A regional plant protection service lends sprayers to growers' cooperatives and buys them by tender. Growers on terraces, in wet rice and in small orchards can't drive a tractor sprayer in, and knapsack work exposes people to the chemical. The service needs an electric crop-spraying quadcopter drone that two people carry to the field edge and refill there all day.

It meets pesticide drift, dust, rain and a daily hose-down. Crews have basic hand tools. It must take the battery packs and spray tips that the service already stocks. This is a mid-priced product: purchase cost matters, but so does repair by the piece.

The maker is a small machine-building and moulding shop. It doesn't make composite parts, though it can buy simple ones, and it has no mould tools with unscrewing cores.

| Need | Target or limit |
|---|---|
| Volume | 600 a year |
| Liquid carried | 16 litres (16 kg) |
| Flight time, starting full | 9 minutes |
| Full thrust on a charged pack | at least 1.6 times take-off weight |
| Mass with pack, tank empty | at most 27 kg |
| Size in flight, over rotor tips | at most 2.1 m each way |
| Size stowed in a light truck | at most 1.5 x 1.5 x 0.7 m, without tools |
| Spraying | 20 to 30 L/ha at 4 to 5 m/s, swath at least 3 m |
| Tips | flat fan, bayonet caps to ISO 10626 |
| Battery pack | 44.4 V, 22 Ah, 6.1 kg; 173 wide, 237 long, 116 mm high, handle at one end, a 6.6 mm latch pocket in each side |
| Drifting landing | 185 N sideways on one side's landing gear |
| Full tank with pack, climbing at full thrust | 470 N downward |
| Hand pull on a nozzle | 100 N |

# The design

**What has to be lifted**

The liquid weighs 16 kg and the pack 6.1 kg. My budget with pack and empty tank is 20.3 kg, but a tally with metal plates, leads and hoses comes nearer 23.7 kg. I size the lift for the heavier figure: 39.7 kg at take-off, or 389 N, which is 97 N a rotor.

Flight time settles the rotor. The pack holds 44.4 x 22 = 977 Wh. If I use 80% of it at 5.1 kW, it lasts 9.2 minutes. Ideal hover power goes inversely with rotor diameter, so 600 mm rotors would need 770/600 = 1.28 times the power and last about 7 minutes. I take 770 mm. Motors on a 1,500 mm diagonal stand 1,061 mm apart, which leaves 291 mm between discs and makes the craft 1,830 mm over the tips.

Each rotor needs about 3.4 N m at 3,250 rpm to hover. A directly driven outrunner rated at 3.8 N m, with a peak of 6.4, covers that without a reducer. At 4,450 rpm it lifts 179 N, or 716 N in all: 1.84 times the weight. My hover torque implies that about three quarters of the shaft power becomes ideal lifting power. That is a good rotor, so thrust and current need measuring early.

**Getting 1.83 m into 1.5 m**

Arms that pull off would need two power leads, a signal lead and a wet hose parted at each one. I fold them instead, 360 mm from the centre, through 120 degrees, so leads and hose stay connected.

Full thrust bends the fold with 179 N x 0.39 m = 70 N m. A hinge pin 22 mm long would see at least 3.2 kN at each end from that couple. So the 4 mm pin only guides, with 0.2 mm of play in the tongue. A sleeve works as a union nut: its M50 x 2 thread runs on the inner half, and its cone draws the outer half's collar against flat butting faces. Whether a hand tightens it enough to keep them shut under 70 N m isn't shown, and has to be worked out and measured. Six turns free it by hand. A ball clicks into 24 notches against loosening. Both halves and the sleeve are turned 6061-T6; the sleeve is hard anodised so that thread and cone don't gall.

A folded motor stands about 386 mm off the centre line. A rigid rotor with one blade straight out would reach 771 mm, past the 750 mm that I have. It would fit only if it were turned to the right angle and held there, with long blades still sticking out. So the blades pivot too. Gathered, they bring the stowed craft to about 1.32 m.

The fold doesn't lock a folded arm, and a loose one could swing into a carrier. If the craft is tipped on its side, an arm of about 2.3 kg pulls with 23 N. So each leg carries a strap that hooks round the folded arm's drop rod, which is made for 100 N. Two of the rods then stand 272 mm from their legs. The other two stand 201 mm away, and there one turn of 77 mm stays on the leg, so a strap of 280 mm serves all four. It is coated webbing, which doesn't soak up spray. A tight rubber eye keeps it on the leg, and in flight it is wound round there. If it comes loose, its hook reaches 290 mm; the nearest blade passes at least 320 mm away.

The arms are bought carbon tubes, 40 x 37 mm. At the root clamp's mouth the moment is 179 x 0.591 = 106 N m, and with a section modulus of 1,683 mm3 the stress is 63 MPa. Each inner tube slides into a slit aluminium block between two plates. The maker lays up no composites, so the plates are aluminium: 4 mm below, where the legs bend it, and 2 mm above.

**Tank, pack and height**

A tank on top of the deck is easy to fill. But 195 mm of tank on a deck at 448 mm, with the pack sunk 39 mm into its top, comes to about 720 mm before any cover. That is over the 0.7 m limit. Shorter legs would cure it, but they bring the nozzles nearer the ground, and the electronics would still lose their place on the deck. I hang the tank between the legs, and the pack slides from the rear into a channel in its top. The pack then clears the lower plate by 5.5 mm, and the clinch nuts under that plate by 3.5 mm. The whole craft is 598 mm high.

The tank is rotationally moulded HDPE with a 3 mm wall, which resists the chemicals and suits 600 a year. Pins in the mould form 23 blind pockets for threaded inserts, so only the filler and sump pierce the wall. The pockets wander as the moulding shrinks, so units and tray bolt on through wide holes.

**Spraying**

A boom would add mass and one more thing to fold. One nozzle under each rotor, leaning 22 degrees outward, lets the downwash spread the spray. A 110-015 tip gives 0.6 L/min at 3 bar, so four give 2.4 L/min and empty the tank in under 7 minutes. Over a 3.5 m swath that is 23 L/ha at 5 m/s and 29 at 4 m/s. A bought diaphragm pump of 5 L/min and 3.5 bar has flow to spare.

Hose and leads share each arm tube in loose coils, which pay out as the arm folds. Below the pod the hose runs down behind the drop rod, which stays dry. A hand pulling 100 N at a tip has a lever of about 227 mm to the rod's holder. On a 14 x 1.5 mm tube that is 22.7 N m over 167 mm3, or 136 MPa, about half the 276 MPa at which 6061-T6 yields.

**Landing gear**

The legs are 20 x 1.5 mm aluminium tubes, splayed by 19.5 degrees. Two legs share 185 N. With no help from the tank, the moment at the socket's mouth is 92.5 x 0.322 = 30 N m. The craft's weight, 97 N a leg, can add 97 x 0.114 = 11 N m, which makes 109 MPa in all. At the tank mount's 5.5 mm hole, 26 N m over about 236 mm3 makes about 110 MPa, and over twice that at the hole's edge, near yield. Fatigue there has to be worked out, and may call for a thicker wall. Moulded nylon tees join legs to skids, and moulded mounts tie the tank to the legs.

**How the pieces are made**

Anything needed four times per craft, 2,400 a year, can carry a tool if its shape is awkward. The pods are die-cast in halves that close round the tube, with drafted side walls. Blades, tees and mounts are injection moulded in PA6-GF30. Motor parts stay turned and milled, because bearing seats need it. Canopy and roof panel are moulded in coloured ASA, and the canopy needs no slides. The filler cap is moulded plain and its thread cut on the lathe, since there is no unscrewing core. Plates, camera bracket and battery tray come off the laser and the brake.

**Power and weather**

Two 25 mm2 leads carry the battery current to a distribution board, and pulling the battery plug isolates everything. A shorted arm lead could burn: the pack is rated for 25 x 22 = 550 A, which heats the lead's 3.3 mm2 of copper from 80 to 200 °C in about 0.6 s. So each motor has a 100 A fuse, soldered to the board near its socket. It is bought to open within 0.3 s at 550 A, and it carries the 76 A of full thrust. The thinner leads to the pump and the power module are drawn without fuses, and need one each. The board and flight controller sit in a gasketed bay on the deck, with sealing grommets and a membrane vent. The potted speed controllers sit on the pods, each under a finned cover.

**Assembly and service**

Leg sockets and root clamps go on the lower plate, then the deck, then each finished arm, slid in and keyed by one screw. Electronics, bay cover and canopy follow, then legs with their straps, the dressed tank and the skids. Nozzles and rotors come next, and the pack goes in last. A rotor comes off whole, through key holes in its top plate. The bay is slower to reach, since the canopy must come off first.

**Check against the brief**

- Volume: the processes suit 600 a year. Price: not costed.
- 16 litres: to be tested. The tank's main body, without its neck, is about 21.7 L outside; less 3.6 for the channel and 1.6 for the wall, that leaves little in hand.
- 9 minutes: 9.2 calculated; to be tested.
- Thrust: 1.84 calculated against 1.6; to be tested with the rotor.
- Mass: met, at 20.3 kg budgeted and about 23.7 tallied, against 27.
- Size in flight: met, 1.83 m against 2.1.
- Stowed: met, about 1.32 m and 598 mm high, without tools.
- Application rate and swath: 23 to 29 L/ha if the swath is 3.5 m; to be tested.
- Tips: met, with bought bayonet caps to ISO 10626.
- Pack: its 173 mm fits the tray's 176, and 6.3 mm pins fit the 6.6 mm pockets. The pockets' place and depth and the pack's plug are assumed; the service has to state them.
- Repair by the piece, with hand tools: rotors, pods, legs and nozzles unscrew. Tubes glued to their folds and soldered fuses don't; spare half-arms and plug-in fuses are to be settled with the service.
- Rain and hose-down: the bay is sealed, but the motors are open to the air and drain through their floors; to be tested. So are dust in them, and pesticide on the polycarbonate lenses and ASA canopy.
- Drifting landing: the legs stay below yield if both of a side share the load, but fatigue at the mount's hole is open; a touch on one end of a skid, the tees and the lower plate are to be tested.
- 470 N on the tank: 118 N a mount; to be tested for creep in the plastic.
- Nozzle pull: the rod holds; the nozzle's nylon shank and the pod's cast keel are to be tested. The pull also twists the arm with 100 x 0.283 = 28 N m, for which its keys and fold must be checked.

Some weak spots remain. A folded arm is held only if someone hooks its strap on, and the hook's grip on the rod is to be tested. The blades must be gathered before folding; I still have to ask the service whether its crews can work that way.

The fuses don't cover every fault. A partial short of 150 A brings an arm lead to 200 °C in about 8 s, and a 100 A fuse may take longer to open. Protection against that is missed, and the model doesn't have it yet. Before release the fuse's curve has to be matched to the lead's heating, measured in its coil inside the tube. The service also has to state the pack's short-circuit current, which the fuse must be able to break.

A quadcopter can't stay up on three rotors. The controller must therefore be limited to 5 m/s and to 5 m above the ground, and must stop every rotor within 0.5 s of losing one; neither is set in the model so far. Until they stop, three rotors at full thrust can push the empty craft, at its lightest, with 537 / 20.3 = 26.5 m/s2. At the worst lean, about 40 degrees, it has gone 4.6 m by the time they stop. It then moves sideways at 13.5 m/s and lands 1.8 s later, 29 m away, or 30 m with half its own width. The manual keeps everyone 35 m from the flying craft, and 6 m further for each 5 m that the ground drops toward them. The motors have no brake, so the speed controllers have to be bought with electric braking. A rotor of about 0.0073 kg m2, left to coast from 4,450 rpm, would push on like another 0.0073 x 466 / 6.4 = 0.53 s of full thrust, and the craft could reach about 38 m. Braked with 6.4 N m, and by the air, it stops in about 0.42 s, which leaves 0.08 s to notice the loss. The 0.5 s is to be tested on a tether before crews fly.

design.py (build123d, millimetres) builds the pieces and their assembly, and ends with product, the parts list, where each made piece names the folder of its shop programs. Its other words: bodies: what moves as one, the first standing still; joins: how the copies of a body hold; joints: a tree, each at 0 in the pose drawn; stops: copies that meet at the end of a range; followers: pushed along until they touch; cables: drawn only; order: each copy with the way it comes from, and how far; show: about six seconds of the product at work; carries: the load of its use; yearly: how many are made in a year; spec: the ratings, loads, sizes and flows of such a product; drives: what moves each axis; tools: tool points with their payload; balances: it walks, flies, swims or balances. Part 1 of 4:

FILE: design.py
"""Crop-spraying quadcopter, 16 litres: four folding arms, three-blade rotors, one nozzle under each rotor."""

import functools
import math

from build123d import *


# ---------------------------------------------------------------- layout
ARM_Z = 423  # arm axes above the floor
MOTOR_R = 750  # half the motor diagonal
ARM_ANGLES = (225, 315, 45, 135)  # front left, front right, rear right, rear left
ROTOR_SENSE = (1, -1, 1, -1)  # 1: anticlockwise from above
ROTOR_PHASE = (84, 97, 76, 113)
BLADE_SWING = ((5, 0, -9), (0, -6, 9), (6, -2, -7), (-6, -1, 7))

# ---------------------------------------------------------------- screws, ISO 261 and ISO 273
PITCH = {3: 0.5, 4: 0.7, 5: 0.8}
CLEAR = {3: 3.4, 4: 4.5, 5: 5.5}
CLINCH = {3: (4.2, 6.3, 1.5), 4: (5.4, 7.9, 2)}  # shank, body, height
RIVET_HOLE = 4.1
KEYED = {3: 3.1, 4: 4.1}  # close on a screw or pin that clocks a piece
LEAD_IN = 0.5

# ---------------------------------------------------------------- centre frame
LOWER_T, UPPER_T = 4, 2  # the lower plate takes the legs' bending
CLAMP_W, CLAMP_H, CLAMP_L, CLAMP_SLIT, CLAMP_PLAY = 57, 23.5, 40, 1.5, 0.1
CLAMP_R = 139  # middle of the root clamps from the centre
CLAMP_BOLTS = [(u, v) for u in (-12, 12) for v in (-24, 24)]
CLAMP_VOID = [(10.5, 21), (20, 21), (20, 10.5), (15.5, 17)]
LOWER_Z = ARM_Z - CLAMP_H - LOWER_T
UPPER_Z = ARM_Z + CLAMP_H
DECK_Z = UPPER_Z + UPPER_T
LOWER_W, LOWER_L, LOWER_CORNER = 292, 296, 20
LIP_W, LIP_Y, LIP_H, LIP_BEND = 160, 136, 17, 4  # upturned front and rear edges
RELIEF_W, RELIEF_Y, RELIEF_R = 4, 124, 1.9  # the reliefs end round, since yawing racks the plate to and fro
LOWER_WINDOW = [(70, -84, 8), (96, -58, 8), (96, 58, 8), (70, 84, 8)]  # right half, as is the next
UPPER_EDGE = [(72, -150, 8), (167, -55, 8), (162, 53, 8), (62, 174, 8)]
SEAL_D, LEAD_HOLE_D = 20, 14  # seats of the large and the small grommets
ARM_SEAL_D = 25  # a motor's plug passes this seat
WIRE_HOLE_R, SIDE_HOLE, REAR_HOLE = 86, (116, -32), (24, 86)  # for the arms' leads, the sensors' and the pump's
ARM_SEAL, SENSOR_SEAL = [(-2, -3.2), (-2, 3.2), (4, 0)], [(u, v) for u in (-3, 3) for v in (-3, 3)]  # where the leads pass
REAR_SEAL = [*SENSOR_SEAL, (0, 0)]
CAMERA_HOLE, BAY_VENT_AT = (0, -140), (-104, -30)
GLAND_D, GLAND_PITCH, GLANDS = 16, 1.5, [(-116, 7), (-116, 33)]  # grip the battery leads
Y_PIECE_AT, Y_PIECE_D = (131, 24), 16  # M16 x 1

# ---------------------------------------------------------------- sealed bay on the deck
BAY_EDGE = [(44, -106), (94, -56), (134, -56), (134, 56), (94, 56), (44, 106)]  # right half
BAY_CORNER, BAY_H, BAY_WALL, BAY_DRAFT, BAY_ROUND, BAY_FLANGE = 22, 58, 1.5, 6, 10, 11
BAY_SCREWS = [(u * x, v * y) for u in (-1, 1) for v in (-1, 1) for x, y in ((140, 34), (86, 72.5), (32, 112))]
GASKET_FREE, GASKET_T, GASKET_HOLE, STANDOFF_D = 3, 2, 4.5, 4.2  # the cover is screwed down onto stand-offs, which set the squeeze
BAY_Z = DECK_Z + GASKET_T

# ---------------------------------------------------------------- arms
TUBE_D, TUBE_BORE, GLUE_GAP = 40, 37, 0.1
TUBE_START, TUBE_END = 115, 644
FOLD_R, FOLD_RANGE = 360, 120  # place and range of the fold
PIN_OFFSET, PIN_D, PIN_L = 18, 4, 22
KNUCKLE, TONGUE_W, KNUCKLE_PLAY, TONGUE_PLAY = 5, 12, 0.15, 0.2  # the play keeps the flight loads off the pin
RECESS_DEPTH, RECESS_X, RECESS_R, PIN_SPOT_D = 9, 5.5, 3.5, 6
WIRE_BORE, WIRE_MOUTH, LIGHT_BORE, BUTT_WALL = 23, 25.6, 36, 12  # the bores flare where the leads bend
FORK_D, FORK_L, FORK_SEAT = 45.5, 63, 27
STEM_D, STEM_L, STEM_SEAT = 44, 84, 24
# The sleeve is a union nut: it screws onto the fork, and its cone draws the stem's collar against the butting faces
PILOT_D, COLLAR_Z, CONE_ANGLE, SLEEVE_PLAY = 47.5, 12, 30, 0.1
LOCK_D, LOCK_PITCH, LOCK_Z, NUT_Z, NUT_RELIEF = 50, 2, (-22, -10), (-21, -9), 4  # M50 x 2 on the fork and in the sleeve
O_RING, O_GROOVE_D, O_GROOVE_W, MOUTH_D = (46, 2.5), 46.6, 3.4, 50.6  # keeps spray out of the thread and drags on the sleeve
DETENT_Z, DETENT_D, DETENT_L, BALL_D, NOTCHES, NOTCH_DEPTH = 19, 5, 7, 4, 24, 0.6  # clicks in the sleeve's last turn
SLEEVE_D, SLEEVE_RING_D, SLEEVE_START, SLEEVE_END, SLEEVE_TRAVEL = 56, 53, -26.5, 28, 45
FLUTES, FLUTE_D, FLUTE_DEPTH, FLUTE_L = 12, 16, 1, 42
RIVETS, RIVET_HEAD = 4, 7
FORK_RIVET_Z, STEM_RIVET_Z = -50, SLEEVE_END + SLEEVE_TRAVEL + RIVET_HEAD / 2
KEY_D, KEY_H, ROOT_DOWEL_L = 4, 2, 6  # a screw and a peg clock the tubes, and a dowel sets each clamp on the plate

# ---------------------------------------------------------------- pods, from the motor axis at arm height, x outward
POD_WALL, POD_DRAFT = 2.6, 3
POD_START, POD_NOSE = -160, 52
POD_HALF, SNOUT_R, DRUM_R, SEAT_Z = 23.5, 22.5, 45, 23
BOWL_Z, BOWL_FOOT_R = -24.5, 27
SADDLE_END, SADDLE_POCKET_Y, SADDLE_POCKET_Z, POD_KEY_X = -104, 7, 15, -131  # both halves bear on the tube's whole end
BEAD_L, BEAD_H, SEAM_H = 7.5, 1.5, 3
CLAMP_RELIEF, CLAMP_RELIEF_X = 0.4, -92
POD_SCREWS = [(x, y) for x in (-150, -112, -68) for y in (-25.5, 25.5)]
NOSE_SCREWS = [(41.5, -25.5), (41.5, 25.5)]
EAR_R, EAR_H, COVER_EAR_H = 4.8, 8, 4
KEEL_X, KEEL_W, KEEL_Z = (-12, 35), 16, -35
KEEL_BOLTS, KEEL_BOLT_Z = (-1, 26), -29.5
HOSE_SLOT_X, HOSE_SLOT_L, HOSE_SLOT_W = -82, 36, 11
WIRE_WINDOW_X, WIRE_WINDOW_L, WIRE_WINDOW_W = -80, 40, 28
PHASE_HOLE_X, PHASE_HOLE_D, PHASE_BUSH_BORE = -34.5, 13, 10.5
COVER_END, COVER_HALF, COVER_WALL, COVER_SHOULDER, COVER_ROOF, COVER_H = -53, 21.5, 2.2, 19.5, 22.5, 26.5
COVER_BLOCK_END, FINS, FIN_PITCH, FIN_T = -126, 5, 6, 2.4
ESC_SIZE, ESC_X = (84, 35, 20), -106
LENS_D, LENS_H, LENS_SPIGOT, LENS_WALL, LENS_FACETS, LENS_LOBE = 43, 13, 6, 2.2, 12, 5

# ---------------------------------------------------------------- motors, from the pod's seat
BASE_D, BASE_H, BASE_FLOOR, BASE_RIM = 103, 18, 3, 3.5
BASE_GROOVES, GROOVE_W, GROOVE_DEPTH = (3, 7, 11), 1.5, 1.5
BASE_PAD_D, BASE_PAD_H, BASE_SCREW_R = 60, 9, 25
INLET_R, INLET_W, INLET_ARC, INLETS = 46.25, 3, 30, (-128, -84, -40, 40, 84, 128)  # let cooling air in and water out
SPIGOT_D, SPIGOT_H = 34, 1.5
SPIGOT_PLAY, SPIGOT_RELIEF = 0.1, 0.3  # the spigot only centres the base, which bears on its wide face
POST_D, POST_H, POST_LIP, POST_STEP_D, POST_HOLE = 36, 37, 1.5, 40, 24.5
BEARING_BORE, BEARING_D, BEARING_W, BEARING_INNER_D = 12, 28, 8, 17.1  # 6001
TOP_BEARING_Z = POST_H - POST_LIP - BEARING_W
SPACER_L = TOP_BEARING_Z + SPIGOT_H - BEARING_W
OUTER_SPACER, INNER_SPACER = (BEARING_D - 0.1, 25), (15.5, BEARING_BORE + 0.1)  # outside, bore
STATOR_D, STATOR_H, STATOR_Z, STATOR_SLOTS, COIL_END = 90, 15, 19, 36, 3
BELL_D, RING_Z, RING_H, RING_WALL, MAGNETS, MAGNET_T = 100, 18.5, 19, 2, 42, 2.5
BELL_Z, BELL_RIM_Z, BELL_TOP, BELL_FLAT_D, BELL_SPIGOT = 38, 43, 45, 42, 3.2
FAN_SLOTS, FAN_SLOT_W, FAN_FROM, FAN_ROOF = 18, 8, 29, 41  # the bell is a radial fan, and blows out under its rim
SHAFT_COLLAR_D, SHAFT_TAP, SHAFT_DRILL, SHAFT_SHORT = 16, 11, 14, 0.3
DOWEL_D, DOWEL_L, DOWEL_R = 6, 24, 24  # takes the stator's torque
PRESS, RING_PRESS, STATOR_PLAY = 0.02, 0.08, 0.04  # on the diameter

# ---------------------------------------------------------------- rotors
BLADES, PIVOT_R, LUG_R = 3, 41, 12
HUB_WEB, HUB_H, HUB_CENTRE_R, HUB_BLEND, HUB_SCREW_R = 5, 9.5, 21, 20, 14.5
TOP_PLATE_T, TOP_PLATE_HOLE, PIVOT_HOLE = 3, 18, 5.2  # close on the bolts, since the plate shares the blades' pull
HEX_KEY_HOLE = 4.5  # over the hub's screws, so that the rotor comes off whole
ROOT_T, ROOT_R, BUSH_D, BUSH_PLAY, SHIM_T = 8, 13, 8, 0.05, 0.5
EYE_D = 14  # a bronze bush, moulded in, spreads the blade's pull of 2.3 kN: 20 MPa on the bore and 24 on the cheeks
ROOT_TAPER, SHANK_T = (2, 8), 5.8  # behind the cheeks the eye thins down to the blade
WAVE_GAP = 0.7  # a wave spring under each root presses with 63 N, and the blade turns at 0.09 N m
BUSH_L = WAVE_GAP + ROOT_T + 2 * SHIM_T
ROOT_Z = WAVE_GAP + SHIM_T + ROOT_T / 2
BLADE_FOLD, BLADE_PARK = (-107, 113), (-80, 95)  # from straight, positive toward the leading edge
# Along the blade from its pivot: x, leading y, trailing y, leading z, trailing z, thickness
BLADE_ROWS = [(5, 11, -11, -1.4, -1.4, 5.4), (22, 12, -13, -1, -2, 5.4), (44, 15, -19, 3.5, -4.5, 5.3), (68, 21, -31, 7.6, -9.4, 4.7),
              (95, 24, -38, 9.1, -10.9, 4.4), (130, 24, -36, 8.6, -8, 4.1), (175, 22, -29, 7, -4.6, 3.7), (225, 19, -24, 5.6, -2.4, 3.2),
              (270, 16, -20, 4.2, -1.5, 2.8), (305, 14, -17, 3.1, -1.3, 2.4), (330, 9, -15, 2, -1.1, 2), (344, -2, -13, 0.7, -0.6, 1.5)]
# Along the chord: share of the thickness above and below the chord line
AEROFOIL = [(0.03, 0.3, 0.16), (0.12, 0.57, 0.23), (0.3, 0.77, 0.23), (0.55, 0.68, 0.16), (0.8, 0.42, 0.08)]
TRAILING_EDGE = 0.6

# ---------------------------------------------------------------- drop rods and nozzles
HOLDER_X, HOLDER_W, HOLDER_PLATE, HOLDER_CHEEK, HOLDER_CORNER = (-28, 36), 26, 4, 10, 4
HOLDER_SOCKET_H, HOLDER_RIB_X, HOLDER_RIB_W = 17, -20, 16
HOLDER_SLOT = KEEL_W + 0.2
HOLDER_SCREW_Z = -HOLDER_PLATE - HOLDER_SOCKET_H / 2
ROD_D, ROD_WALL, ROD_TOP, ROD_END, ROD_PLAY = 14, 1.5, -38, -207, 0.1
ROD_SCREW_L, ROD_KEYS = 20, (-45, 45)  # a hole for one diagonal pair of arms and one for the other set the fan across the line of flight
BEND_Z, NOZZLE_TILT = -214, 22
ELBOW_D, ELBOW_UP, ELBOW_DOWN, ELBOW_SCREW_Z, ELBOW_BOSS = 19, 22, 20, 14, 14
NOZZLE_KEY, NOZZLE_WAY, NOZZLE_INLET_Y, NOZZLE_INLET_H = 9, 6, 21, 7
NOZZLE_BODY_L, NOZZLE_VALVE_Z, NOZZLE_CAP_Z, NOZZLE_CAP_L, NOZZLE_CAP_D = 38, 13, 28, 22, 27
HOSE_DROP, HOSE_BESIDE, FITTING_L = ((-72, -47), (0, -77)), 12.5, 34  # x, z of the hose's bends; it runs down behind the rod, which stays dry

# ---------------------------------------------------------------- landing gear
LEG_D, LEG_WALL, LEG_SPLAY, LEG_Y = 20, 1.5, 19.5, 128
SKID_X, SKID_L = 251, 464
PAD_D, PAD_L, PAD_END = 38, 92, 8
SKID_Z = PAD_D / 2
LEG_REACH = (LOWER_Z - SKID_Z) / math.cos(math.radians(LEG_SPLAY))  # skid axis to lower plate, along the leg
LEG_TOP_X = SKID_X - LEG_REACH * math.sin(math.radians(LEG_SPLAY))
FITTING_D = 27
SOCKET_HEAD_D, SOCKET_HEAD_H, SOCKET_L, SOCKET_BOLT_Z = 40, 18, 58, -46
SOCKET_SCREWS = [(14, 0), (0, 14), (-14, 0), (0, -14)]
SOCKET_TAP, SOCKET_DRILL = 9, 11
TEE_L, TEE_H, TEE_FLOOR, TEE_BOLT_Z, TEE_BOSS = 36, 42, 12.5, 30, 14.5
MOUNT_Z, MOUNT_L, MOUNT_STUB_D, MOUNT_BOSS, MOUNT_WASHER = 225, 32, 18, 16, 1
MOUNT_ALONG = (MOUNT_Z - SKID_Z) / math.cos(math.radians(LEG_SPLAY))
MOUNT_X = SKID_X - MOUNT_ALONG * math.sin(math.radians(LEG_SPLAY))
UNION_ALONG, UNION_X, UNION_OFFSET = 122, (-32, 10), 19
STRAP_ALONG, STRAP_W, STRAP_D, STRAP_HOOK_X = 170, 20, 32, 25  # holds a folded arm by its drop rod; loose, it can't reach a rotor

# ---------------------------------------------------------------- tank
TANK_WALL, TANK_HALF, TANK_ROUND, TANK_BLEND = 3, 147, 18, 6
TANK_FRONT, TANK_TOP, TANK_CHIN_Z = -205, 313, 200
TANK_REAR = 200
BELLY_Y, BELLY_Z, BELLY_SLOPE = -160, 118, 2.5
WELL_HALF, WELL_FRONT, WELL_Z, WELL_ROUND = 104, -163, 265.5, 7  # the battery's channel
SCALLOP_R, SCALLOP_REACH = 24, 13  # room for the legs
BULGE, BULGE_HALF = [(-125, 292), (-181, 240), (-181, 172), (-125, 136)], 70
NECK_AT, NECK_TILT, NECK_R, NECK_DROP, NECK_SLOPE = (239, 0, 280), 11, 62, 44, 22
FILL_BORE, FILL_D, FILL_PITCH = 92, 104, 3  # M104 x 3
RING_D, RING_FLANGE, RING_TOP, RING_SPIGOT = 113, 12, 32, 3
CAP_Z, CAP_H, CAP_D, CAP_WALL, CAP_GRIPS, CAP_SPOKES, VENT_D = 14, 23.5, 110, 3, 36, 6, 36
CAP_THREAD_L, SEAL_T, SEAL_SQUEEZE = 13, 3, 0.5
# The wall stays unbroken: pins in the mould form blind pockets. The inserts are heat-set into them, not moulded in
INSERTS, POCKET_SPARE = {3: (5, 8), 5: (18, 10)}, 2  # across the pocket, and long; the mounts' bear 0.3 MPa with a full tank
INSERT_KNURL_D = 5.5  # the M3 inserts' knurl melts into the pocket's wall; only their core is drawn
# The pockets stray by 0.8 mm and 0.8% of their distance, so M3 screws with wide washers hold the bought units by their 4.5 mm holes
TANK_WASHER = (9, 3.2, 0.8)  # ISO 7093: outside, bore, thickness
MOUNT_REACH = MOUNT_X - TANK_HALF  # the tank's flat sides give by the 1.5 mm that its width may stray
RADAR_X, RADAR_Z, RADAR_SIZE, RADAR_DEPTH, RADAR_PITCH, LUG_T = -2, 250, 62, 20, 68, 3
# On the belly, from its front edge
SUMP_AT, SUMP_D, SUMP_H, SUMP_HOLE = (0, 45), 42, 24, 32
OUTLET_D, OUTLET_PITCH, OUTLET_THREAD = 16, 1.5, 14  # M16 x 1.5
OUTLET_SWING = 35  # aft, so that the hose stays out of the terrain radar's beam
TERRAIN_AT, TERRAIN_SIZE, TERRAIN_PITCH = (80, 26), (32, 40, 18), 52
LEVEL_AT, LEVEL_PITCH = (-55, 56), 40
PUMP_AT, PUMP_SIZE, PUMP_FEET = (132, 305), (123, 76, 52), [(u, v) for u in (-52, -12) for v in (-32, 32)]
PUMP_AXIS_Z, PUMP_INLET_X, PUMP_OUTLET_X, PUMP_PORT_Y = -28, 47, 24, -42
METER_AT, METER_PITCH, METER_L, LINE_Z = (50, 215), 42, 64, -14
SPLITTER_AT, SPLITTER_ARM = (-40, 150), 22

# ---------------------------------------------------------------- battery and tray
BATTERY_W, BATTERY_L, BATTERY_H, BATTERY_FRONT = 173, 237, 116, -146
TRAY_T, TRAY_BEND, TRAY_HALF, TRAY_H, TRAY_WING, TRAY_STOP = 1.5, 1.5, 88, 102, 101, 24
TRAY_Y, TRAY_STOP_HALF = (-147, 100), 70
TRAY_Z = WELL_Z
FLARE, FLARE_L, FLARE_TOP = 20, 38, 44  # the walls' rear ends steer the pack in
RUNNER_X, RUNNER_W, RUNNER_H, RAMP, RAMP_TIP = 68, 15, 7, 12, 0.8  # the pack rides up from the channel's floor onto two runners
RUNNER_SCREWS, RUNNER_RECESS_W, RUNNER_RECESS_H = (-115, 80), 10.5, 4
TRAY_FLOAT = 3  # wide holes in the tray and slots in the runners take up the tank's shrinkage
TRAY_HOLE = CLEAR[5] + TRAY_FLOAT
TRAY_SCREWS = [(x, y) for x in (-RUNNER_X, RUNNER_X) for y in RUNNER_SCREWS]
TRAY_SLOTS, TRAY_SLOT = [(x, y) for x in (-30, 30) for y in range(-110, 80, 22)], (44, 9)
TRAY_WINDOWS, TRAY_WINDOW = (-72, 12), (72, 56)
BATTERY_Z = TRAY_Z + TRAY_T + RUNNER_H
LATCH_Y, LATCH_Z, LATCH_HOLE, LATCH_PIN, LATCH_REACH = 82, 90, 8.3, 6.3, 6.5  # two sprung pins hold the pack against the bumpers
BUMPER_X, BUMPER_Z, BUMPER_D = 50, 17.5, 12
BATTERY_PLUG_AT = (-40, BATTERY_FRONT + BATTERY_L, BATTERY_Z + 72)

# ---------------------------------------------------------------- canopy
CANOPY_WALL, SKIRT_Z, PANEL_T = 2.5, 406, 2
CANOPY_CORNER, PANEL_CORNER = 1.5, 1  # inside radii; the outside ones are a wall more
NOSE_LEAN = 6  # over its height, so that the mould shuts at 3 degrees in the camera's window
NOSE_Y, NOSE_Z, BROW_Z = -195, 455, 516
CROWN_FRONT, CROWN_REAR, TAIL = (-125, 562), (100, 581), (215, 547)  # y, z
# Three corners of each facet of the right side
FACETS = [[(173, -53, 455), (57, NOSE_Y, BROW_Z), (176, -55, SKIRT_Z)],
          [(88, -143, 545), (173, -53, 455), (120, 128, 531)],
          [(81, *CROWN_FRONT), (120, 128, 531), (79, *CROWN_REAR)],
          [(173, -53, 455), (167, 58, 455), (176, -55, SKIRT_Z)],
          [(167, 58, 455), (68, 213, 500), (169, 60, SKIRT_Z)]]
CHIN = [(-103, SKIRT_Z - 1), (-58, NOSE_Z), (58, NOSE_Z), (103, SKIRT_Z - 1)]
WINDOW_HALF, WINDOW_TOP, WINDOW_ROUND = 48, 504, 11
COLLAR_FROM, COLLAR_TO, COLLAR_R, COLLAR_BLEND = 155, 200, (40, 27), 10
ANTENNA_Y, ANTENNA_HOLE = 157, 14
CANOPY_SCREWS = [(x, y) for x in (-157, 157) for y in (-32, 28)]
CANOPY_HOLE = 3.8  # in the deck, wide for the moulding's shrinkage
PANEL_EDGE = [(52, -192, 4), (75, -148, 20), (73, CROWN_REAR[0], 3), (56, 106, 3), (68, 186, 6), (14, 206, 6)]  # right half
PANEL_SCREWS, PANEL_SEAT_H = (-114, 196), 5.5
RIB_Y, RIB_W, RIB_H = (-106, 82), 19, 4
HUMP_Y, HUMP_HALF, HUMP_Z, HUMP_FLANK = (138, 176), 21, 598, 45

# ---------------------------------------------------------------- electronics
POWER_D, PHASE_D, SIGNAL_D, MAIN_D = 4.5, 4.5, 3, 10  # silicone leads: 12 AWG, 12 AWG, 16 AWG or jacketed signal cable, 25 mm2
BOARD_W, BOARD_T, BOARD_CORNER, BOARD_LIFT = 100, 2, 5, 7
BOARD_Z = DECK_Z + BOARD_LIFT
BOARD_SCREWS = [(x, y) for x in (-44, 44) for y in (-44, 44)]
MOTOR_SOCKETS = [(-27, -27), (27, -27), (27, 27), (-27, 27)]
AUX_SOCKETS = [(10, 42), (-10, 42)]  # pump, power module
MOTOR_FUSES, FUSE_SIZE = [(-29, -10), (29, -10), (29, 10), (-29, 10)], (20, 12, 10)  # under the battery leads' arch
BATTERY_PADS, BATTERY_PAD_HOLE = [(0, -9), (0, 9)], 7.5
XT90, XT30 = (21, 10.2, 20, 10.9, 6.2), (10.2, 5.2, 10, 5, 2.7)  # length, width, height, pitch, hole
CONTROLLER_AT, CONTROLLER_SIZE = (0, -77), (76, 46, 18)
CONTROLLER_PORTS = [*((x, y) for y in (14, -14) for x in (-30, -18, -6, 6, 18, 30)), (0, 0)]
POWER_AT, POWER_SIZE = (-20, 78), (46, 36, 14)
RECEIVER_AT, RECEIVER_SIZE = (110, 20), (32, 44, 12)
TAPE_T, SIGNAL_PLUG, PLUG_H, ANTENNA_SIZE = 2, (9, 5, 7), 12, (34, 12)
CAMERA_SIZE, CAMERA_Z, LAMP_X, LAMP_D = (94, 32, 47), 479.5, 32.5, 18
BRACKET_T, BRACKET_W, BRACKET_Y, BRACKET_FOOT, BRACKET_H = 2, 64, -161, 33, 46
BRACKET_SCREWS, CAMERA_SCREWS, CAMERA_LEAD_D = [(-22, -138), (22, -138)], (-22, 22), 12

# ---------------------------------------------------------------- frames
BASE = (Align.CENTER, Align.CENTER, Align.MIN)
TOP = (Align.CENTER, Align.CENTER, Align.MAX)
UP, DOWN = (0, 0, 1), (0, 0, -1)
FLIP, TO_X = Rot(180, 0, 0), Plane.YZ.location  # z turned down, to +x
TO_REAR, TO_FRONT = Rot(-90, 0, 0), Rot(90, 0, 0)  # z turned to +y, to -y
ARMS = [Location((0, 0, ARM_Z), (0, 0, angle)) for angle in ARM_ANGLES]
FOLDS = [arm * Pos(FOLD_R, 0, 0) * TO_X for arm in ARMS]
PODS = [arm * Pos(MOTOR_R, 0, 0) for arm in ARMS]
SEATS = [pod * Pos(0, 0, SEAT_Z) for pod in PODS]
HUBS = [seat * Location((0, 0, BELL_TOP), (0, 0, phase - angle)) for seat, phase, angle in zip(SEATS, ROTOR_PHASE, ARM_ANGLES)]
PIVOTS = [hub * Rot(0, 0, 360 / BLADES * i) * Location((PIVOT_R, 0, HUB_H), (0, 0, swing))
          for hub, swings in zip(HUBS, BLADE_SWING) for i, swing in enumerate(swings)]
HOLDERS = [pod * Pos(0, 0, KEEL_Z) for pod in PODS]
BENDS = [pod * Location((0, 0, BEND_Z), (0, 0, (180 if pod.position.X < 0 else 0) - angle)) for pod, angle in zip(PODS, ARM_ANGLES)]
NOZZLES = [bend * Rot(0, -NOZZLE_TILT, 0) * Pos(0, 0, -ELBOW_DOWN) for bend in BENDS]
NOZZLE_INLETS = [nozzle * Rot(0, 0, 180 if nozzle.position.X < 0 else 0) for nozzle in NOZZLES]  # swivelled to the rear
SIDES = [Rot(0, 0, 0), Rot(0, 0, 180)]  # right, left
SKIDS = [side * Location((SKID_X, 0, SKID_Z), (0, -LEG_SPLAY, 0)) for side in SIDES]
LEGS = [skid * Pos(0, y, 0) for skid in SKIDS for y in (-LEG_Y, LEG_Y)]
LEG_TOPS = [side * Pos(LEG_TOP_X, y, LOWER_Z) for side in SIDES for y in (-LEG_Y, LEG_Y)]
MOUNTS = [side * Pos(MOUNT_X, y, MOUNT_Z) for side in SIDES for y in (-LEG_Y, LEG_Y)]
UNIONS = [LEGS[0] * Pos(0, 0, UNION_ALONG), LEGS[3] * Pos(0, 0, UNION_ALONG) * FLIP]
NECK = Location(NECK_AT, (0, NECK_TILT, 0))
BELLY = Location((0, BELLY_Y, BELLY_Z), (BELLY_SLOPE, 0, 0))
PUMP = BELLY * Pos(*PUMP_AT, 0)
METER = BELLY * Pos(*METER_AT, 0)
TERRAIN = BELLY * Location((*TERRAIN_AT, 0), (0, 0, 90))
SPLITTER = BELLY * Pos(*SPLITTER_AT, 0)
LEVEL_SENSOR = BELLY * Pos(*LEVEL_AT, 0)
SUMP = BELLY * Pos(*SUMP_AT, 0)
OUTLET = SUMP * Rot(0, 0, OUTLET_SWING)
RADAR = Location((RADAR_X, TANK_FRONT, RADAR_Z), (90, 0, 0))
CAMERA = Pos(0, BRACKET_Y, CAMERA_Z) * Rot(90, 0, 0)
Y_PIECES = [side * Pos(*Y_PIECE_AT, LOWER_Z + LOWER_T) for side in SIDES]
ROOT_CLAMPS = [arm * Pos(CLAMP_R, 0, 0) for arm in ARMS]
CLAMP_HOLES = [clamp * Pos(u, v, 0) for clamp in ROOT_CLAMPS for u, v in CLAMP_BOLTS]
WIRE_HOLES = [arm * Pos(WIRE_HOLE_R, 0, CLAMP_H) for arm in ARMS]
RADAR_LUGS = [(u * RADAR_PITCH / 2, v * RADAR_PITCH / 2) for u in (-1, 1) for v in (-1, 1)]
# Seats of the tank's inserts, z out of the wall
TRAY_SEATS = [Pos(x, y, TRAY_Z) for x, y in TRAY_SCREWS]
RADAR_SEATS = [RADAR * Pos(u, v, 0) for u, v in RADAR_LUGS]
BELLY_SEATS = [*(PUMP * Pos(u, v, 0) * FLIP for u, v in PUMP_FEET), *(TERRAIN * Pos(0, v * TERRAIN_PITCH / 2, 0) * FLIP for v in (-1, 1)),
               *(METER * Pos(0, v * METER_PITCH / 2, 0) * FLIP for v in (-1, 1)), SPLITTER * Pos(0, -14, 0) * FLIP,
               *(LEVEL_SENSOR * Pos(0, v * LEVEL_PITCH / 2, 0) * FLIP for v in (-1, 1))]
UNIT_SEATS = [*RADAR_SEATS, *BELLY_SEATS]
MOUNT_SEATS = [mount * Pos(-MOUNT_REACH, 0, 0) * TO_X for mount in MOUNTS]
LATCHES = [Pos(side * (TRAY_HALF + TRAY_T), LATCH_Y, TRAY_Z + LATCH_Z) * turn * TO_X for side, turn in zip((1, -1), SIDES)]


# ================================================================ features
def tan(degrees):
    return math.tan(math.radians(degrees))


def polar(r, degrees):
    return r * math.cos(math.radians(degrees)), r * math.sin(math.radians(degrees))


def spot(place, x=0, y=0, z=0):
    """A point of that frame, in the product's."""
    return tuple((place * Pos(x, y, z)).position)


def way(place, x=0, y=0, z=1):
    """A direction of that frame, in the product's."""
    return tuple((place * Pos(x, y, z)).position - place.position)


def both_halves(points):
    return [*points, *((-x, *rest) for x, *rest in reversed(points))]


def outline(points, plane=Plane.XY):
    """A face through corners (x, y), or (x, y, radius) where they are rounded."""
    with BuildSketch(plane) as face:
        Polygon(*(p[:2] for p in points), align=None)
        for x, y, *radius in points:
            if radius:
                fillet(face.vertices().sort_by_distance((x, y, 0))[0], radius[0])
    return face.sketch


def oblong(x0, x1, half, radius, z=0):
    return outline([(x0, -half, radius), (x1, -half, radius), (x1, half, radius), (x0, half, radius)], Plane.XY.offset(z))


def turned(profile, mode=Mode.ADD):
    """Revolves corners (r, z) about z."""
    revolve(outline(profile, Plane.XZ), Axis.Z, mode=mode)


def peg(at, along, d, length, draft=0, mode=Mode.ADD):
    """A round boss from a point; draft narrows it toward its end."""
    with Locations(Plane(at, z_dir=along)):
        if draft:
            Cone(d / 2, d / 2 - length * tan(draft), length, align=BASE, mode=mode)
        else:
            Cylinder(d / 2, length, align=BASE, mode=mode)


def hole(at, along, d, depth, draft=0):
    peg(at, along, d, depth, draft, Mode.SUBTRACT)


def tapped(at, along, d, depth, drill_depth, pitch=None):
    hole(at, along, d, depth)
    hole(at, along, d - (pitch or PITCH[d]), drill_depth)


def block(x, y, z, mode=Mode.ADD):
    """A box between the limits (from, to) on each axis."""
    with Locations((x[0], y[0], z[0])):
        Box(x[1] - x[0], y[1] - y[0], z[1] - z[0], align=Align.MIN, mode=mode)


def drafted(x0, x1, half, radius, z0, z1, draft, mode=Mode.ADD):
    """A rounded oblong that narrows from z0 to z1."""
    lean = abs(z1 - z0) * tan(draft)
    loft([oblong(x0, x1, half, radius, z0), oblong(x0 + lean, x1 - lean, half - lean, radius, z1)], mode=mode)


def tube(d, bore, z0, z1):
    turned([(bore / 2, z0), (d / 2, z0), (d / 2, z1), (bore / 2, z1)])


# ================================================================ centre frame
def lower_plate_holes():
    """x, y and diameter."""
    return [*((*spot(place)[:2], CLINCH[4][0]) for place in CLAMP_HOLES), *((*spot(clamp)[:2], KEYED[KEY_D]) for clamp in ROOT_CLAMPS),
            *((*spot(top, u, v)[:2], CLEAR[4]) for top in LEG_TOPS for u, v in SOCKET_SCREWS),
            *((*spot(place)[:2], Y_PIECE_D + 0.3) for place in Y_PIECES), (*SIDE_HOLE, SEAL_D), *((x, y, LEAD_HOLE_D) for x, y in GLANDS)]


def lower_plate_edge(lip_end):
    """The outline with the lips laid out to y = lip_end."""
    corner = [(LIP_W / 2, -lip_end), (LIP_W / 2, -RELIEF_Y, RELIEF_R), (LIP_W / 2 + RELIEF_W, -RELIEF_Y, RELIEF_R),
              (LIP_W / 2 + RELIEF_W, -LOWER_L / 2, 6), (LOWER_W / 2, -LOWER_L / 2, LOWER_CORNER)]
    return both_halves([*corner, *((x, -y, *r) for x, y, *r in reversed(corner))])


def bent_edge(start, thickness, radius, height, plane):
    """Section of a square upward bend that begins at u = start."""
    outer = start + radius + thickness
    return outline([(start - 1, 0), (outer, 0, radius + thickness), (outer, height), (outer - thickness, height),
                    (outer - thickness, thickness, radius), (start - 1, thickness)], plane)


def make_lower_plate():
    with BuildPart() as plate:
        bend_start = LIP_Y - LOWER_T - LIP_BEND
        extrude(outline(lower_plate_edge(bend_start)), LOWER_T)
        for side in SIDES:
            extrude(bent_edge(bend_start, LOWER_T, LIP_BEND, LIP_H, Plane(side * TO_X)), LIP_W / 2, both=True)
        extrude(outline(both_halves(LOWER_WINDOW)), LOWER_T, mode=Mode.SUBTRACT)
        for x, y, d in lower_plate_holes():
            hole((x, y, 0), UP, d, LOWER_T)
    return plate.part


def make_upper_plate():
    with BuildPart() as plate:
        extrude(outline(both_halves(UPPER_EDGE)), UPPER_T)
        with BuildSketch():
            with Locations(*(spot(place)[:2] for place in WIRE_HOLES)):
                Circle(ARM_SEAL_D / 2)
            with Locations(SIDE_HOLE, REAR_HOLE):
                Circle(SEAL_D / 2)
            with Locations(CAMERA_HOLE, (0, ANTENNA_Y), BAY_VENT_AT):
                Circle(LEAD_HOLE_D / 2)
            with Locations(*(spot(place)[:2] for place in [*CLAMP_HOLES, *ROOT_CLAMPS])):
                Circle(CLEAR[4] / 2)
            with Locations(*CANOPY_SCREWS):
                Circle(CANOPY_HOLE / 2)
            with Locations(*BOARD_SCREWS):
                Circle(CLEAR[3] / 2)
            with Locations(*BRACKET_SCREWS):
                Circle(CLINCH[3][0] / 2)
            with Locations(*BAY_SCREWS):
                Circle(STANDOFF_D / 2)
            with Locations(*GLANDS):
                Circle(GLAND_D / 2 + 0.15)
        extrude(amount=UPPER_T, mode=Mode.SUBTRACT)
    return plate.part


def clamp_section(bore):
    with BuildSketch(Plane.YZ) as section:
        RectangleRounded(CLAMP_W, 2 * CLAMP_H, 1)
        Circle(bore / 2, mode=Mode.SUBTRACT)
        for u in (1, -1):
            for v in (1, -1):
                add(outline([(u * y, v * z, 0.8) for y, z in CLAMP_VOID]), mode=Mode.SUBTRACT)
    return section.sketch


def make_root_clamp():
    """A slit block between the plates; the tube slides in along x, and the two bolts across the slit grip it."""
    with BuildPart() as clamp:
        extrude(clamp_section(TUBE_D + CLAMP_PLAY), CLAMP_L / 2, both=True)
        hole((CLAMP_L / 2, 0, 0), (-1, 0, 0), TUBE_D + CLAMP_PLAY + 2 * LEAD_IN, LEAD_IN, 45)
        block((-CLAMP_L, CLAMP_L), (0, CLAMP_W), (-CLAMP_SLIT / 2, CLAMP_SLIT / 2), Mode.SUBTRACT)
        for u, v in CLAMP_BOLTS:
            hole((u, v, -CLAMP_H), UP, CLEAR[4], 2 * CLAMP_H)
        hole((0, 0, 0), UP, KEY_D, CLAMP_H)
        hole((0, 0, 0), DOWN, KEY_D - PRESS, CLAMP_H)
    return clamp.part


def bay_edge(outward=0):
    """Corners of the bay's wall at its foot, or of a line that far outside it."""
    corners = both_halves(BAY_EDGE)
    sides = [(Vector(b) - Vector(a)).normalized() for a, b in zip(corners, [*corners[1:], corners[0]])]
    moved = []
    for corner, before, after in zip(corners, [sides[-1], *sides], sides):
        point = Vector(corner) + (before + after).cross(Vector(UP)) * outward / (1 + before.dot(after))
        moved.append((point.X, point.Y, BAY_CORNER + math.copysign(1, before.cross(after).Z) * outward))
    return moved


def bay_dome(inset):
    with BuildPart() as dome:
        extrude(outline(bay_edge(-inset)), BAY_H - inset, taper=BAY_DRAFT)
        fillet(dome.edges().group_by(Axis.Z)[-1], BAY_ROUND - inset)
    return dome.part


def make_bay_cover():
    with BuildPart() as cover:
        add(bay_dome(0))
        extrude(outline(bay_edge(BAY_FLANGE)), BAY_WALL)
        add(bay_dome(BAY_WALL), mode=Mode.SUBTRACT)
        for x, y in BAY_SCREWS:
            hole((x, y, 0), UP, CLEAR[3], BAY_WALL)
    return cover.part


def make_bay_gasket():
    """Closed-cell foam, self-adhesive below."""
    with BuildPart() as gasket:
        with BuildSketch():
            add(outline(bay_edge(BAY_FLANGE + 0.5)))
            add(outline(bay_edge(-BAY_WALL)), mode=Mode.SUBTRACT)
            with Locations(*BAY_SCREWS):
                Circle(GASKET_HOLE / 2, mode=Mode.SUBTRACT)
        extrude(amount=GASKET_FREE)
    return gasket.part


def make_camera_bracket():
    """Origin under the face that carries the camera."""
    with BuildPart() as bracket:
        section = [(0, 0, 2 * BRACKET_T), (BRACKET_FOOT, 0), (BRACKET_FOOT, BRACKET_T), (BRACKET_T, BRACKET_T, BRACKET_T), (BRACKET_T, BRACKET_H), (0, BRACKET_H)]
        extrude(outline(section, Plane.YZ), BRACKET_W / 2, both=True)
        for x, y in BRACKET_SCREWS:
            hole((x, y - BRACKET_Y, 0), UP, CLEAR[3], BRACKET_T)
        for x in CAMERA_SCREWS:
            hole((x, 0, CAMERA_Z - DECK_Z), (0, 1, 0), CLEAR[3], BRACKET_T)
        hole((0, 0, CAMERA_Z - DECK_Z), (0, 1, 0), CAMERA_LEAD_D, BRACKET_T)
        hole((CAMERA_HOLE[0], CAMERA_HOLE[1] - BRACKET_Y, 0), UP, LEAD_HOLE_D, BRACKET_T)
    return bracket.part


def board_holes():
    """x, y and diameter."""
    pins = [(x + side * plug[3] / 2, y, plug[4]) for places, plug in ((MOTOR_SOCKETS, XT90), (AUX_SOCKETS, XT30)) for x, y in places for side in (-1, 1)]
    return [*((x, y, 3.2) for x, y in BOARD_SCREWS), *((x, y, BATTERY_PAD_HOLE) for x, y in BATTERY_PADS), *pins]


def make_distribution_board():
    with BuildPart() as board:
        with BuildSketch():
            RectangleRounded(BOARD_W, BOARD_W, BOARD_CORNER)
            for x, y, d in board_holes():
                with Locations((x, y)):
                    Circle(d / 2, mode=Mode.SUBTRACT)
        extrude(amount=BOARD_T)
    return board.part


# ================================================================ arm fold: z along the arm from the butting faces, the pin along y
TUBE_SEAT_R = TUBE_D / 2 + GLUE_GAP
SLEEVE_BORE, NECK_BORE = PILOT_D + SLEEVE_PLAY, STEM_D + 2 * SLEEVE_PLAY
O_GROOVE_Z = (LOCK_Z[0] - O_GROOVE_W, LOCK_Z[0])
FLARE_DEPTH = (WIRE_MOUTH - WIRE_BORE) / 2 / tan(20)


def on_cone(d):
    """The corner (r, z) at which the collar's cone has that diameter."""
    return d / 2, COLLAR_Z + (PILOT_D - d) / 2 / tan(CONE_ANGLE)


FORK_OUTSIDE = [(PILOT_D / 2 - LEAD_IN, KNUCKLE), (PILOT_D / 2, KNUCKLE - LEAD_IN), (PILOT_D / 2, LOCK_Z[1]), (LOCK_D / 2, LOCK_Z[1] - (LOCK_D - PILOT_D) / 2),
                (LOCK_D / 2, SLEEVE_START - 0.5), (FORK_D / 2, SLEEVE_START - 5), (FORK_D / 2, 1 - FORK_L), (FORK_D / 2 - 1, -FORK_L)]
FORK_INSIDE = [(TUBE_SEAT_R + LEAD_IN, -FORK_L), (TUBE_SEAT_R, LEAD_IN - FORK_L), (TUBE_SEAT_R, -FORK_SEAT), (LIGHT_BORE / 2, -FORK_SEAT),
               (LIGHT_BORE / 2, -BUTT_WALL - 6), (WIRE_BORE / 2, -BUTT_WALL), (WIRE_BORE / 2, -FLARE_DEPTH), (WIRE_MOUTH / 2, 0), (WIRE_MOUTH / 2, KNUCKLE)]
STEM_OUTSIDE = [(STEM_D / 2 - 0.8, STEM_L), (STEM_D / 2, STEM_L - 0.8), on_cone(STEM_D), on_cone(PILOT_D), (PILOT_D / 2, LEAD_IN - KNUCKLE), (PILOT_D / 2 - LEAD_IN, -KNUCKLE)]
STEM_INSIDE = [(WIRE_MOUTH / 2, -KNUCKLE), (WIRE_MOUTH / 2, 0), (WIRE_BORE / 2, FLARE_DEPTH), (WIRE_BORE / 2, DETENT_Z), (WIRE_BORE / 2 + 4, STEM_SEAT), (TUBE_SEAT_R, STEM_SEAT),
               (TUBE_SEAT_R, STEM_L - LEAD_IN), (TUBE_SEAT_R + LEAD_IN, STEM_L)]
SLEEVE_OUTSIDE = [(SLEEVE_RING_D / 2 + 0.5, SLEEVE_START), (SLEEVE_D / 2, SLEEVE_START + 3), (SLEEVE_D / 2, SLEEVE_START + FLUTE_L - 3), (SLEEVE_RING_D / 2, SLEEVE_START + FLUTE_L),
                  (SLEEVE_RING_D / 2, SLEEVE_END - 1.5), (SLEEVE_RING_D / 2 - 1.5, SLEEVE_END)]
SLEEVE_NECK = [(NECK_BORE / 2, SLEEVE_END), on_cone(NECK_BORE), on_cone(SLEEVE_BORE)]
SLEEVE_NUT = [(SLEEVE_BORE / 2, NUT_Z[1] + NUT_RELIEF), (MOUTH_D / 2, NUT_Z[1] + NUT_RELIEF), (MOUTH_D / 2, NUT_Z[1]), (LOCK_D / 2, NUT_Z[1]), (LOCK_D / 2, NUT_Z[0])]
SLEEVE_MOUTH = [(MOUTH_D / 2, NUT_Z[0] - (MOUTH_D - LOCK_D) / 2), (MOUTH_D / 2, SLEEVE_START + 1.2), (MOUTH_D / 2 + 0.6, SLEEVE_START)]
NOTCH_R, NOTCH_FROM = NECK_BORE / 2 + NOTCH_DEPTH - BALL_D / 2, DETENT_Z - BALL_D / 2 - 0.5
KNUCKLE_X = PIN_OFFSET - KNUCKLE
SLOT_DEPTH = (PILOT_D / 2 - PIN_OFFSET) * tan(FOLD_RANGE / 2)  # the slot's edge stops the folded arm
RIVET_WAYS = [(*polar(1, 360 / RIVETS * i), 0) for i in range(RIVETS)]


def rivet_holes(z):
    for outward in RIVET_WAYS:
        hole((0, 0, z), outward, RIVET_HOLE, TUBE_D)


def make_fold_fork():
    """The inner half: two ears, and the thread for the sleeve."""
    with BuildPart() as fork:
        turned([*FORK_OUTSIDE, *FORK_INSIDE])
        turned([(O_GROOVE_D / 2, O_GROOVE_Z[0]), (LOCK_D, O_GROOVE_Z[0]), (LOCK_D, O_GROOVE_Z[1]), (O_GROOVE_D / 2, O_GROOVE_Z[1])], Mode.SUBTRACT)
        block((-LOCK_D, KNUCKLE_X), (-LOCK_D, LOCK_D), (0, KNUCKLE), Mode.SUBTRACT)
        block((0, LOCK_D), (-TONGUE_W / 2 - KNUCKLE_PLAY, TONGUE_W / 2 + KNUCKLE_PLAY), (-SLOT_DEPTH, KNUCKLE), Mode.SUBTRACT)
        hole((PIN_OFFSET, -LOCK_D / 2, 0), (0, 1, 0), PIN_D - PRESS, LOCK_D)
        hole((PIN_OFFSET, PIN_L / 2, 0), (0, 1, 0), PIN_SPOT_D, LOCK_D)
        rivet_holes(FORK_RIVET_Z)
    return fork.part


def make_fold_stem():
    """The outer half: a tongue, and the collar that the sleeve draws on."""
    with BuildPart() as stem:
        turned([*STEM_OUTSIDE, *STEM_INSIDE])
        block((-LOCK_D, KNUCKLE_X), (-LOCK_D, LOCK_D), (-KNUCKLE, 0), Mode.SUBTRACT)
        for side in (1, -1):
            recess = [(RECESS_X, side * TONGUE_W / 2, RECESS_R), (LOCK_D, side * TONGUE_W / 2), (LOCK_D, side * LOCK_D), (RECESS_X, side * LOCK_D)]
            extrude(outline(recess, Plane.XY.offset(-KNUCKLE)), KNUCKLE + RECESS_DEPTH, mode=Mode.SUBTRACT)
        hole((PIN_OFFSET, -LOCK_D / 2, 0), (0, 1, 0), PIN_D + TONGUE_PLAY, LOCK_D)
        hole((0, -STEM_D / 2, DETENT_Z), (0, 1, 0), DETENT_D - PRESS, DETENT_L + 0.2)
        rivet_holes(STEM_RIVET_Z)
    return stem.part


def make_lock_sleeve():
    with BuildPart() as sleeve:
        turned([*SLEEVE_OUTSIDE, *SLEEVE_NECK, *SLEEVE_NUT, *SLEEVE_MOUTH])
        with BuildSketch(Plane.XY.offset(SLEEVE_START)):
            with PolarLocations(SLEEVE_D / 2 - FLUTE_DEPTH + FLUTE_D / 2, FLUTES):
                Circle(FLUTE_D / 2)
        extrude(amount=FLUTE_L, mode=Mode.SUBTRACT)
        with BuildSketch(Plane.XY.offset(NOTCH_FROM)):
            with PolarLocations(NOTCH_R, NOTCHES):
                Circle(BALL_D / 2)
        extrude(amount=SLEEVE_END - NOTCH_FROM, mode=Mode.SUBTRACT)
    return sleeve.part


# ================================================================ pod
CEILING_Z, REGISTER_H = SEAT_Z - POD_WALL, SPIGOT_H + SPIGOT_RELIEF
BASE_SCREWS = [polar(BASE_SCREW_R, angle) for angle in ARM_ANGLES]


def pipe(x0, x1, r, lean, mode=Mode.ADD):
    """A round bar along x whose ends lean by that much from the axis to the rim."""
    revolve(outline([(x0 - lean, 0), (x0, r), (x1, r), (x1 + lean, 0)]), Axis.X, mode=mode)


def ear(x, y, z0, z1, radius=EAR_R):
    """A screw boss, tied to the wall beside it."""
    faces = []
    for z, r in ((z0, radius), (z1, radius - abs(z1 - z0) * tan(1.5))):
        with BuildSketch(Plane.XY.offset(z)) as section:
            with Locations((x, y - math.copysign(3, y))):
                SlotCenterToCenter(6, 2 * r, rotation=90)
        faces.append(section.sketch)
    loft(faces)

@functools.cache
def pod_top_outside():
    """The upper half before it is hollowed, with the recesses in its roof."""
    with BuildPart() as top:
        peg((0, 0, 0), UP, 2 * DRUM_R, SEAT_Z, 2)
        drafted(POD_START, -30, POD_HALF, 3, 0, SEAT_Z, 2)
        drafted(POD_START, POD_START + BEAD_L, POD_HALF + BEAD_H, 1.5, 0, SEAT_Z, 2)
        drafted(POD_START + BEAD_L + 2, -30, POD_HALF + BEAD_H, 2, 0, SEAM_H, 3)
        pipe(30, POD_NOSE - 1, SNOUT_R, 1)
        split(bisect_by=Plane.XY)
        for x, y in POD_SCREWS:
            ear(x, y, 0, SEAT_Z)
            hole((x, y, SEAT_Z), DOWN, CLEAR[4] + 0.6, SEAT_Z, 0.75)
        for x, y in NOSE_SCREWS:
            ear(x, y, 0, EAR_H)
        hole((0, 0, SEAT_Z - REGISTER_H), UP, SPIGOT_D + SPIGOT_PLAY, REGISTER_H, -POD_DRAFT)
        with BuildPart(mode=Mode.SUBTRACT):
            half = (POD_HALF - POD_WALL - 1 - SADDLE_POCKET_Y) / 2
            with BuildPart(mode=Mode.PRIVATE) as pocket:
                drafted(POD_START + 4, SADDLE_END - POD_WALL, half, 1.5, SEAT_Z, SADDLE_POCKET_Z, POD_DRAFT)
            with Locations(*((0, side * (SADDLE_POCKET_Y + half)) for side in (1, -1))):
                add(pocket.part)
            hole((POD_START, 0, 0), (1, 0, 0), TUBE_D + 2 * POD_WALL, SADDLE_END - POD_START)
    return top.part


@functools.cache
def pod_top_casting():
    with BuildPart() as top:
        add(pod_top_outside())
        drafted(SADDLE_END, -30, POD_HALF - POD_WALL, 2, 0, CEILING_Z, POD_DRAFT, Mode.SUBTRACT)
        hole((0, 0, 0), UP, 2 * (DRUM_R - POD_WALL), CEILING_Z, POD_DRAFT)
        hole((POD_START - 1, 0, 0), (1, 0, 0), TUBE_D, SADDLE_END - POD_START + 4)
        hole((30, 0, 0), (1, 0, 0), TUBE_D, POD_NOSE)
        peg((0, 0, CEILING_Z), DOWN, SPIGOT_D + 5, REGISTER_H, POD_DRAFT)
        hole((0, 0, SEAT_Z), DOWN, POST_HOLE, 6, -POD_DRAFT)
        hole((PHASE_HOLE_X, 0, SEAT_Z), DOWN, PHASE_HOLE_D, 4, -POD_DRAFT)
        drafted(WIRE_WINDOW_X - WIRE_WINDOW_L / 2, WIRE_WINDOW_X + WIRE_WINDOW_L / 2, WIRE_WINDOW_W / 2, 4, CEILING_Z - 1, SEAT_Z, POD_DRAFT, Mode.SUBTRACT)
        for x, y in BASE_SCREWS:
            hole((x, y, SEAT_Z), DOWN, CLEAR[4], 4, -POD_DRAFT)
    return top.part


def make_pod_top():
    with BuildPart() as top:
        add(pod_top_casting())
        for x, y in NOSE_SCREWS:
            hole((x, y, 0), UP, 4, EAR_H)
    return top.part


def bowl(inset, mode):
    turned([(0, 0), (DRUM_R - inset, 0), (DRUM_R - inset - 1.5, BOWL_Z + inset, DRUM_R - BOWL_FOOT_R + 2 - inset), (0, BOWL_Z + inset)], mode)


@functools.cache
def pod_bottom_outside():
    """The lower half before it is hollowed."""
    with BuildPart() as bottom:
        pipe(POD_START + 1, -20, POD_HALF, 1)
        pipe(POD_START + 1, POD_START + BEAD_L - 1, POD_HALF + BEAD_H, 1)
        drafted(POD_START + BEAD_L + 2, -30, POD_HALF + BEAD_H, 2, 0, -SEAM_H, 3)
        pipe(20, POD_NOSE - 1, SNOUT_R, 1)
        split(bisect_by=Plane.XY, keep=Keep.BOTTOM)
        bowl(0, Mode.ADD)
        drafted(*KEEL_X, KEEL_W / 2 + 0.3, 3.5, -15, KEEL_Z, 1.5)
        for x, y in [*POD_SCREWS, *NOSE_SCREWS]:
            ear(x, y, 0, -EAR_H)
        for x, y in NOSE_SCREWS:
            hole((x, y, -EAR_H), UP, CLEAR[4] + 0.3, EAR_H, 1)
    return bottom.part


@functools.cache
def pod_bottom_casting():
    with BuildPart() as bottom:
        add(pod_bottom_outside())
        bowl(POD_WALL, Mode.SUBTRACT)
        hole((POD_START - 1, 0, 0), (1, 0, 0), TUBE_D, POD_NOSE - POD_START + 2)
        drafted(KEEL_X[0] + POD_WALL, KEEL_X[1] - POD_WALL, KEEL_W / 2 - POD_WALL, 1.5, -15, KEEL_Z + POD_WALL, POD_DRAFT, Mode.SUBTRACT)
        drafted(HOSE_SLOT_X - HOSE_SLOT_L / 2, HOSE_SLOT_X + HOSE_SLOT_L / 2, HOSE_SLOT_W / 2, 4, -17, -POD_HALF - 1, POD_DRAFT, Mode.SUBTRACT)
        block((POD_START - 1, CLAMP_RELIEF_X), (-DRUM_R, DRUM_R), (-CLAMP_RELIEF, 0), Mode.SUBTRACT)
        peg((POD_KEY_X, 0, -TUBE_D / 2 - 0.5), UP, KEY_D, KEY_H + 0.5, POD_DRAFT)
    return bottom.part


def make_pod_bottom():
    with BuildPart() as bottom:
        add(pod_bottom_casting())
        for x, y in POD_SCREWS:
            hole((x, y, 0), DOWN, 4, EAR_H)
        for x in KEEL_BOLTS:
            hole((x, -KEEL_W, KEEL_BOLT_Z), (0, 1, 0), CLEAR[4], 2 * KEEL_W)
    return bottom.part


def cover_body(inset, mode):
    x0, x1, half = POD_START + 0.8 + inset, COVER_END - inset, COVER_HALF - inset
    loft([oblong(x0, x1, half, 2), oblong(x0 + 0.8, x1 - 0.8, half - 0.6, 2, COVER_SHOULDER - inset / 4),
          oblong(x0 + 2, x1 - 2, half - 3 + inset * 0.6, 2, COVER_ROOF - inset)], ruled=True, mode=mode)


@functools.cache
def cover_outside():
    with BuildPart() as cover:
        cover_body(0, Mode.ADD)
        drafted(POD_START + BEAD_L + 2, COVER_END - 4, COVER_HALF + 1, 2, 0, SEAM_H, 3)
        drafted(POD_START + 4, COVER_BLOCK_END, 15, 3, COVER_ROOF, COVER_H, 20)
        for i in range(FINS):
            y = (i - (FINS - 1) / 2) * FIN_PITCH
            loft([Pos(0, y) * oblong(COVER_BLOCK_END + 3, COVER_END - 3, FIN_T / 2, 0.6, COVER_ROOF),
                  Pos(0, y) * oblong(COVER_BLOCK_END + 5, COVER_END - 4, FIN_T / 2 - 0.35, 0.6, COVER_H - 1)])
        for x, y in POD_SCREWS:
            ear(x, y, 0, COVER_EAR_H, EAR_R - 0.6)
            hole((x, y, COVER_EAR_H), DOWN, CLEAR[4] + 0.3, COVER_EAR_H, 2)
    return cover.part


def make_controller_cover():
    with BuildPart() as cover:
        add(cover_outside())
        cover_body(COVER_WALL, Mode.SUBTRACT)
        drafted(POD_START + 7, COVER_BLOCK_END - 3, 12.5, 1.5, COVER_ROOF - COVER_WALL, COVER_H - COVER_WALL, 12, Mode.SUBTRACT)
    return cover.part


@functools.cache
def lens_outside():
    """The faceted head with its scalloped rim, from the pod's nose."""
    with BuildPart() as head:
        faces = []
        for z, r in ((0, LENS_D / 2), (LENS_H * 0.5, LENS_D / 2 - 1), (LENS_H * 0.85, LENS_D / 2 - 6), (LENS_H, LENS_D / 2 - 13)):
            faces.append(outline([polar(r, 360 / LENS_FACETS * i) for i in range(LENS_FACETS)], Plane.XY.offset(z)))
        loft(faces, ruled=True)
        for i in range(LENS_FACETS):
            peg((*polar(LENS_D / 2 - 1.5, 360 / LENS_FACETS * i), 0), UP, LENS_LOBE, LENS_H * 0.45, 8)
    return head.part


LENS_ROOM = [(0, -LENS_SPIGOT), (TUBE_D / 2 - LENS_WALL, -LENS_SPIGOT), (TUBE_D / 2 - LENS_WALL - 0.3, LENS_H * 0.45), (LENS_D / 2 - 7.5, LENS_H * 0.85 - 2),
             (LENS_D / 2 - 13.5, LENS_H - LENS_WALL), (0, LENS_H - LENS_WALL)]


def make_lamp_lens():
    with BuildPart() as lens:
        add(lens_outside())
        peg((0, 0, 0), DOWN, TUBE_D - GLUE_GAP, LENS_SPIGOT, 0.6)
        turned(LENS_ROOM, Mode.SUBTRACT)
    return lens.part


# ================================================================ motor
BASE_OUTSIDE = [(SPIGOT_D / 2 - 0.3, -SPIGOT_H), (SPIGOT_D / 2, 0.3 - SPIGOT_H), (SPIGOT_D / 2, 0), (BASE_D / 2 - 1, 0), (BASE_D / 2, 1), (BASE_D / 2, BASE_H - 2.5),
                (BASE_D / 2 - 1.5, BASE_H), (POST_STEP_D / 2, BASE_H), (POST_STEP_D / 2, STATOR_Z), ((POST_D - STATOR_PLAY) / 2, STATOR_Z),
                ((POST_D - STATOR_PLAY) / 2, POST_H - 1), (POST_D / 2 - LEAD_IN, POST_H)]
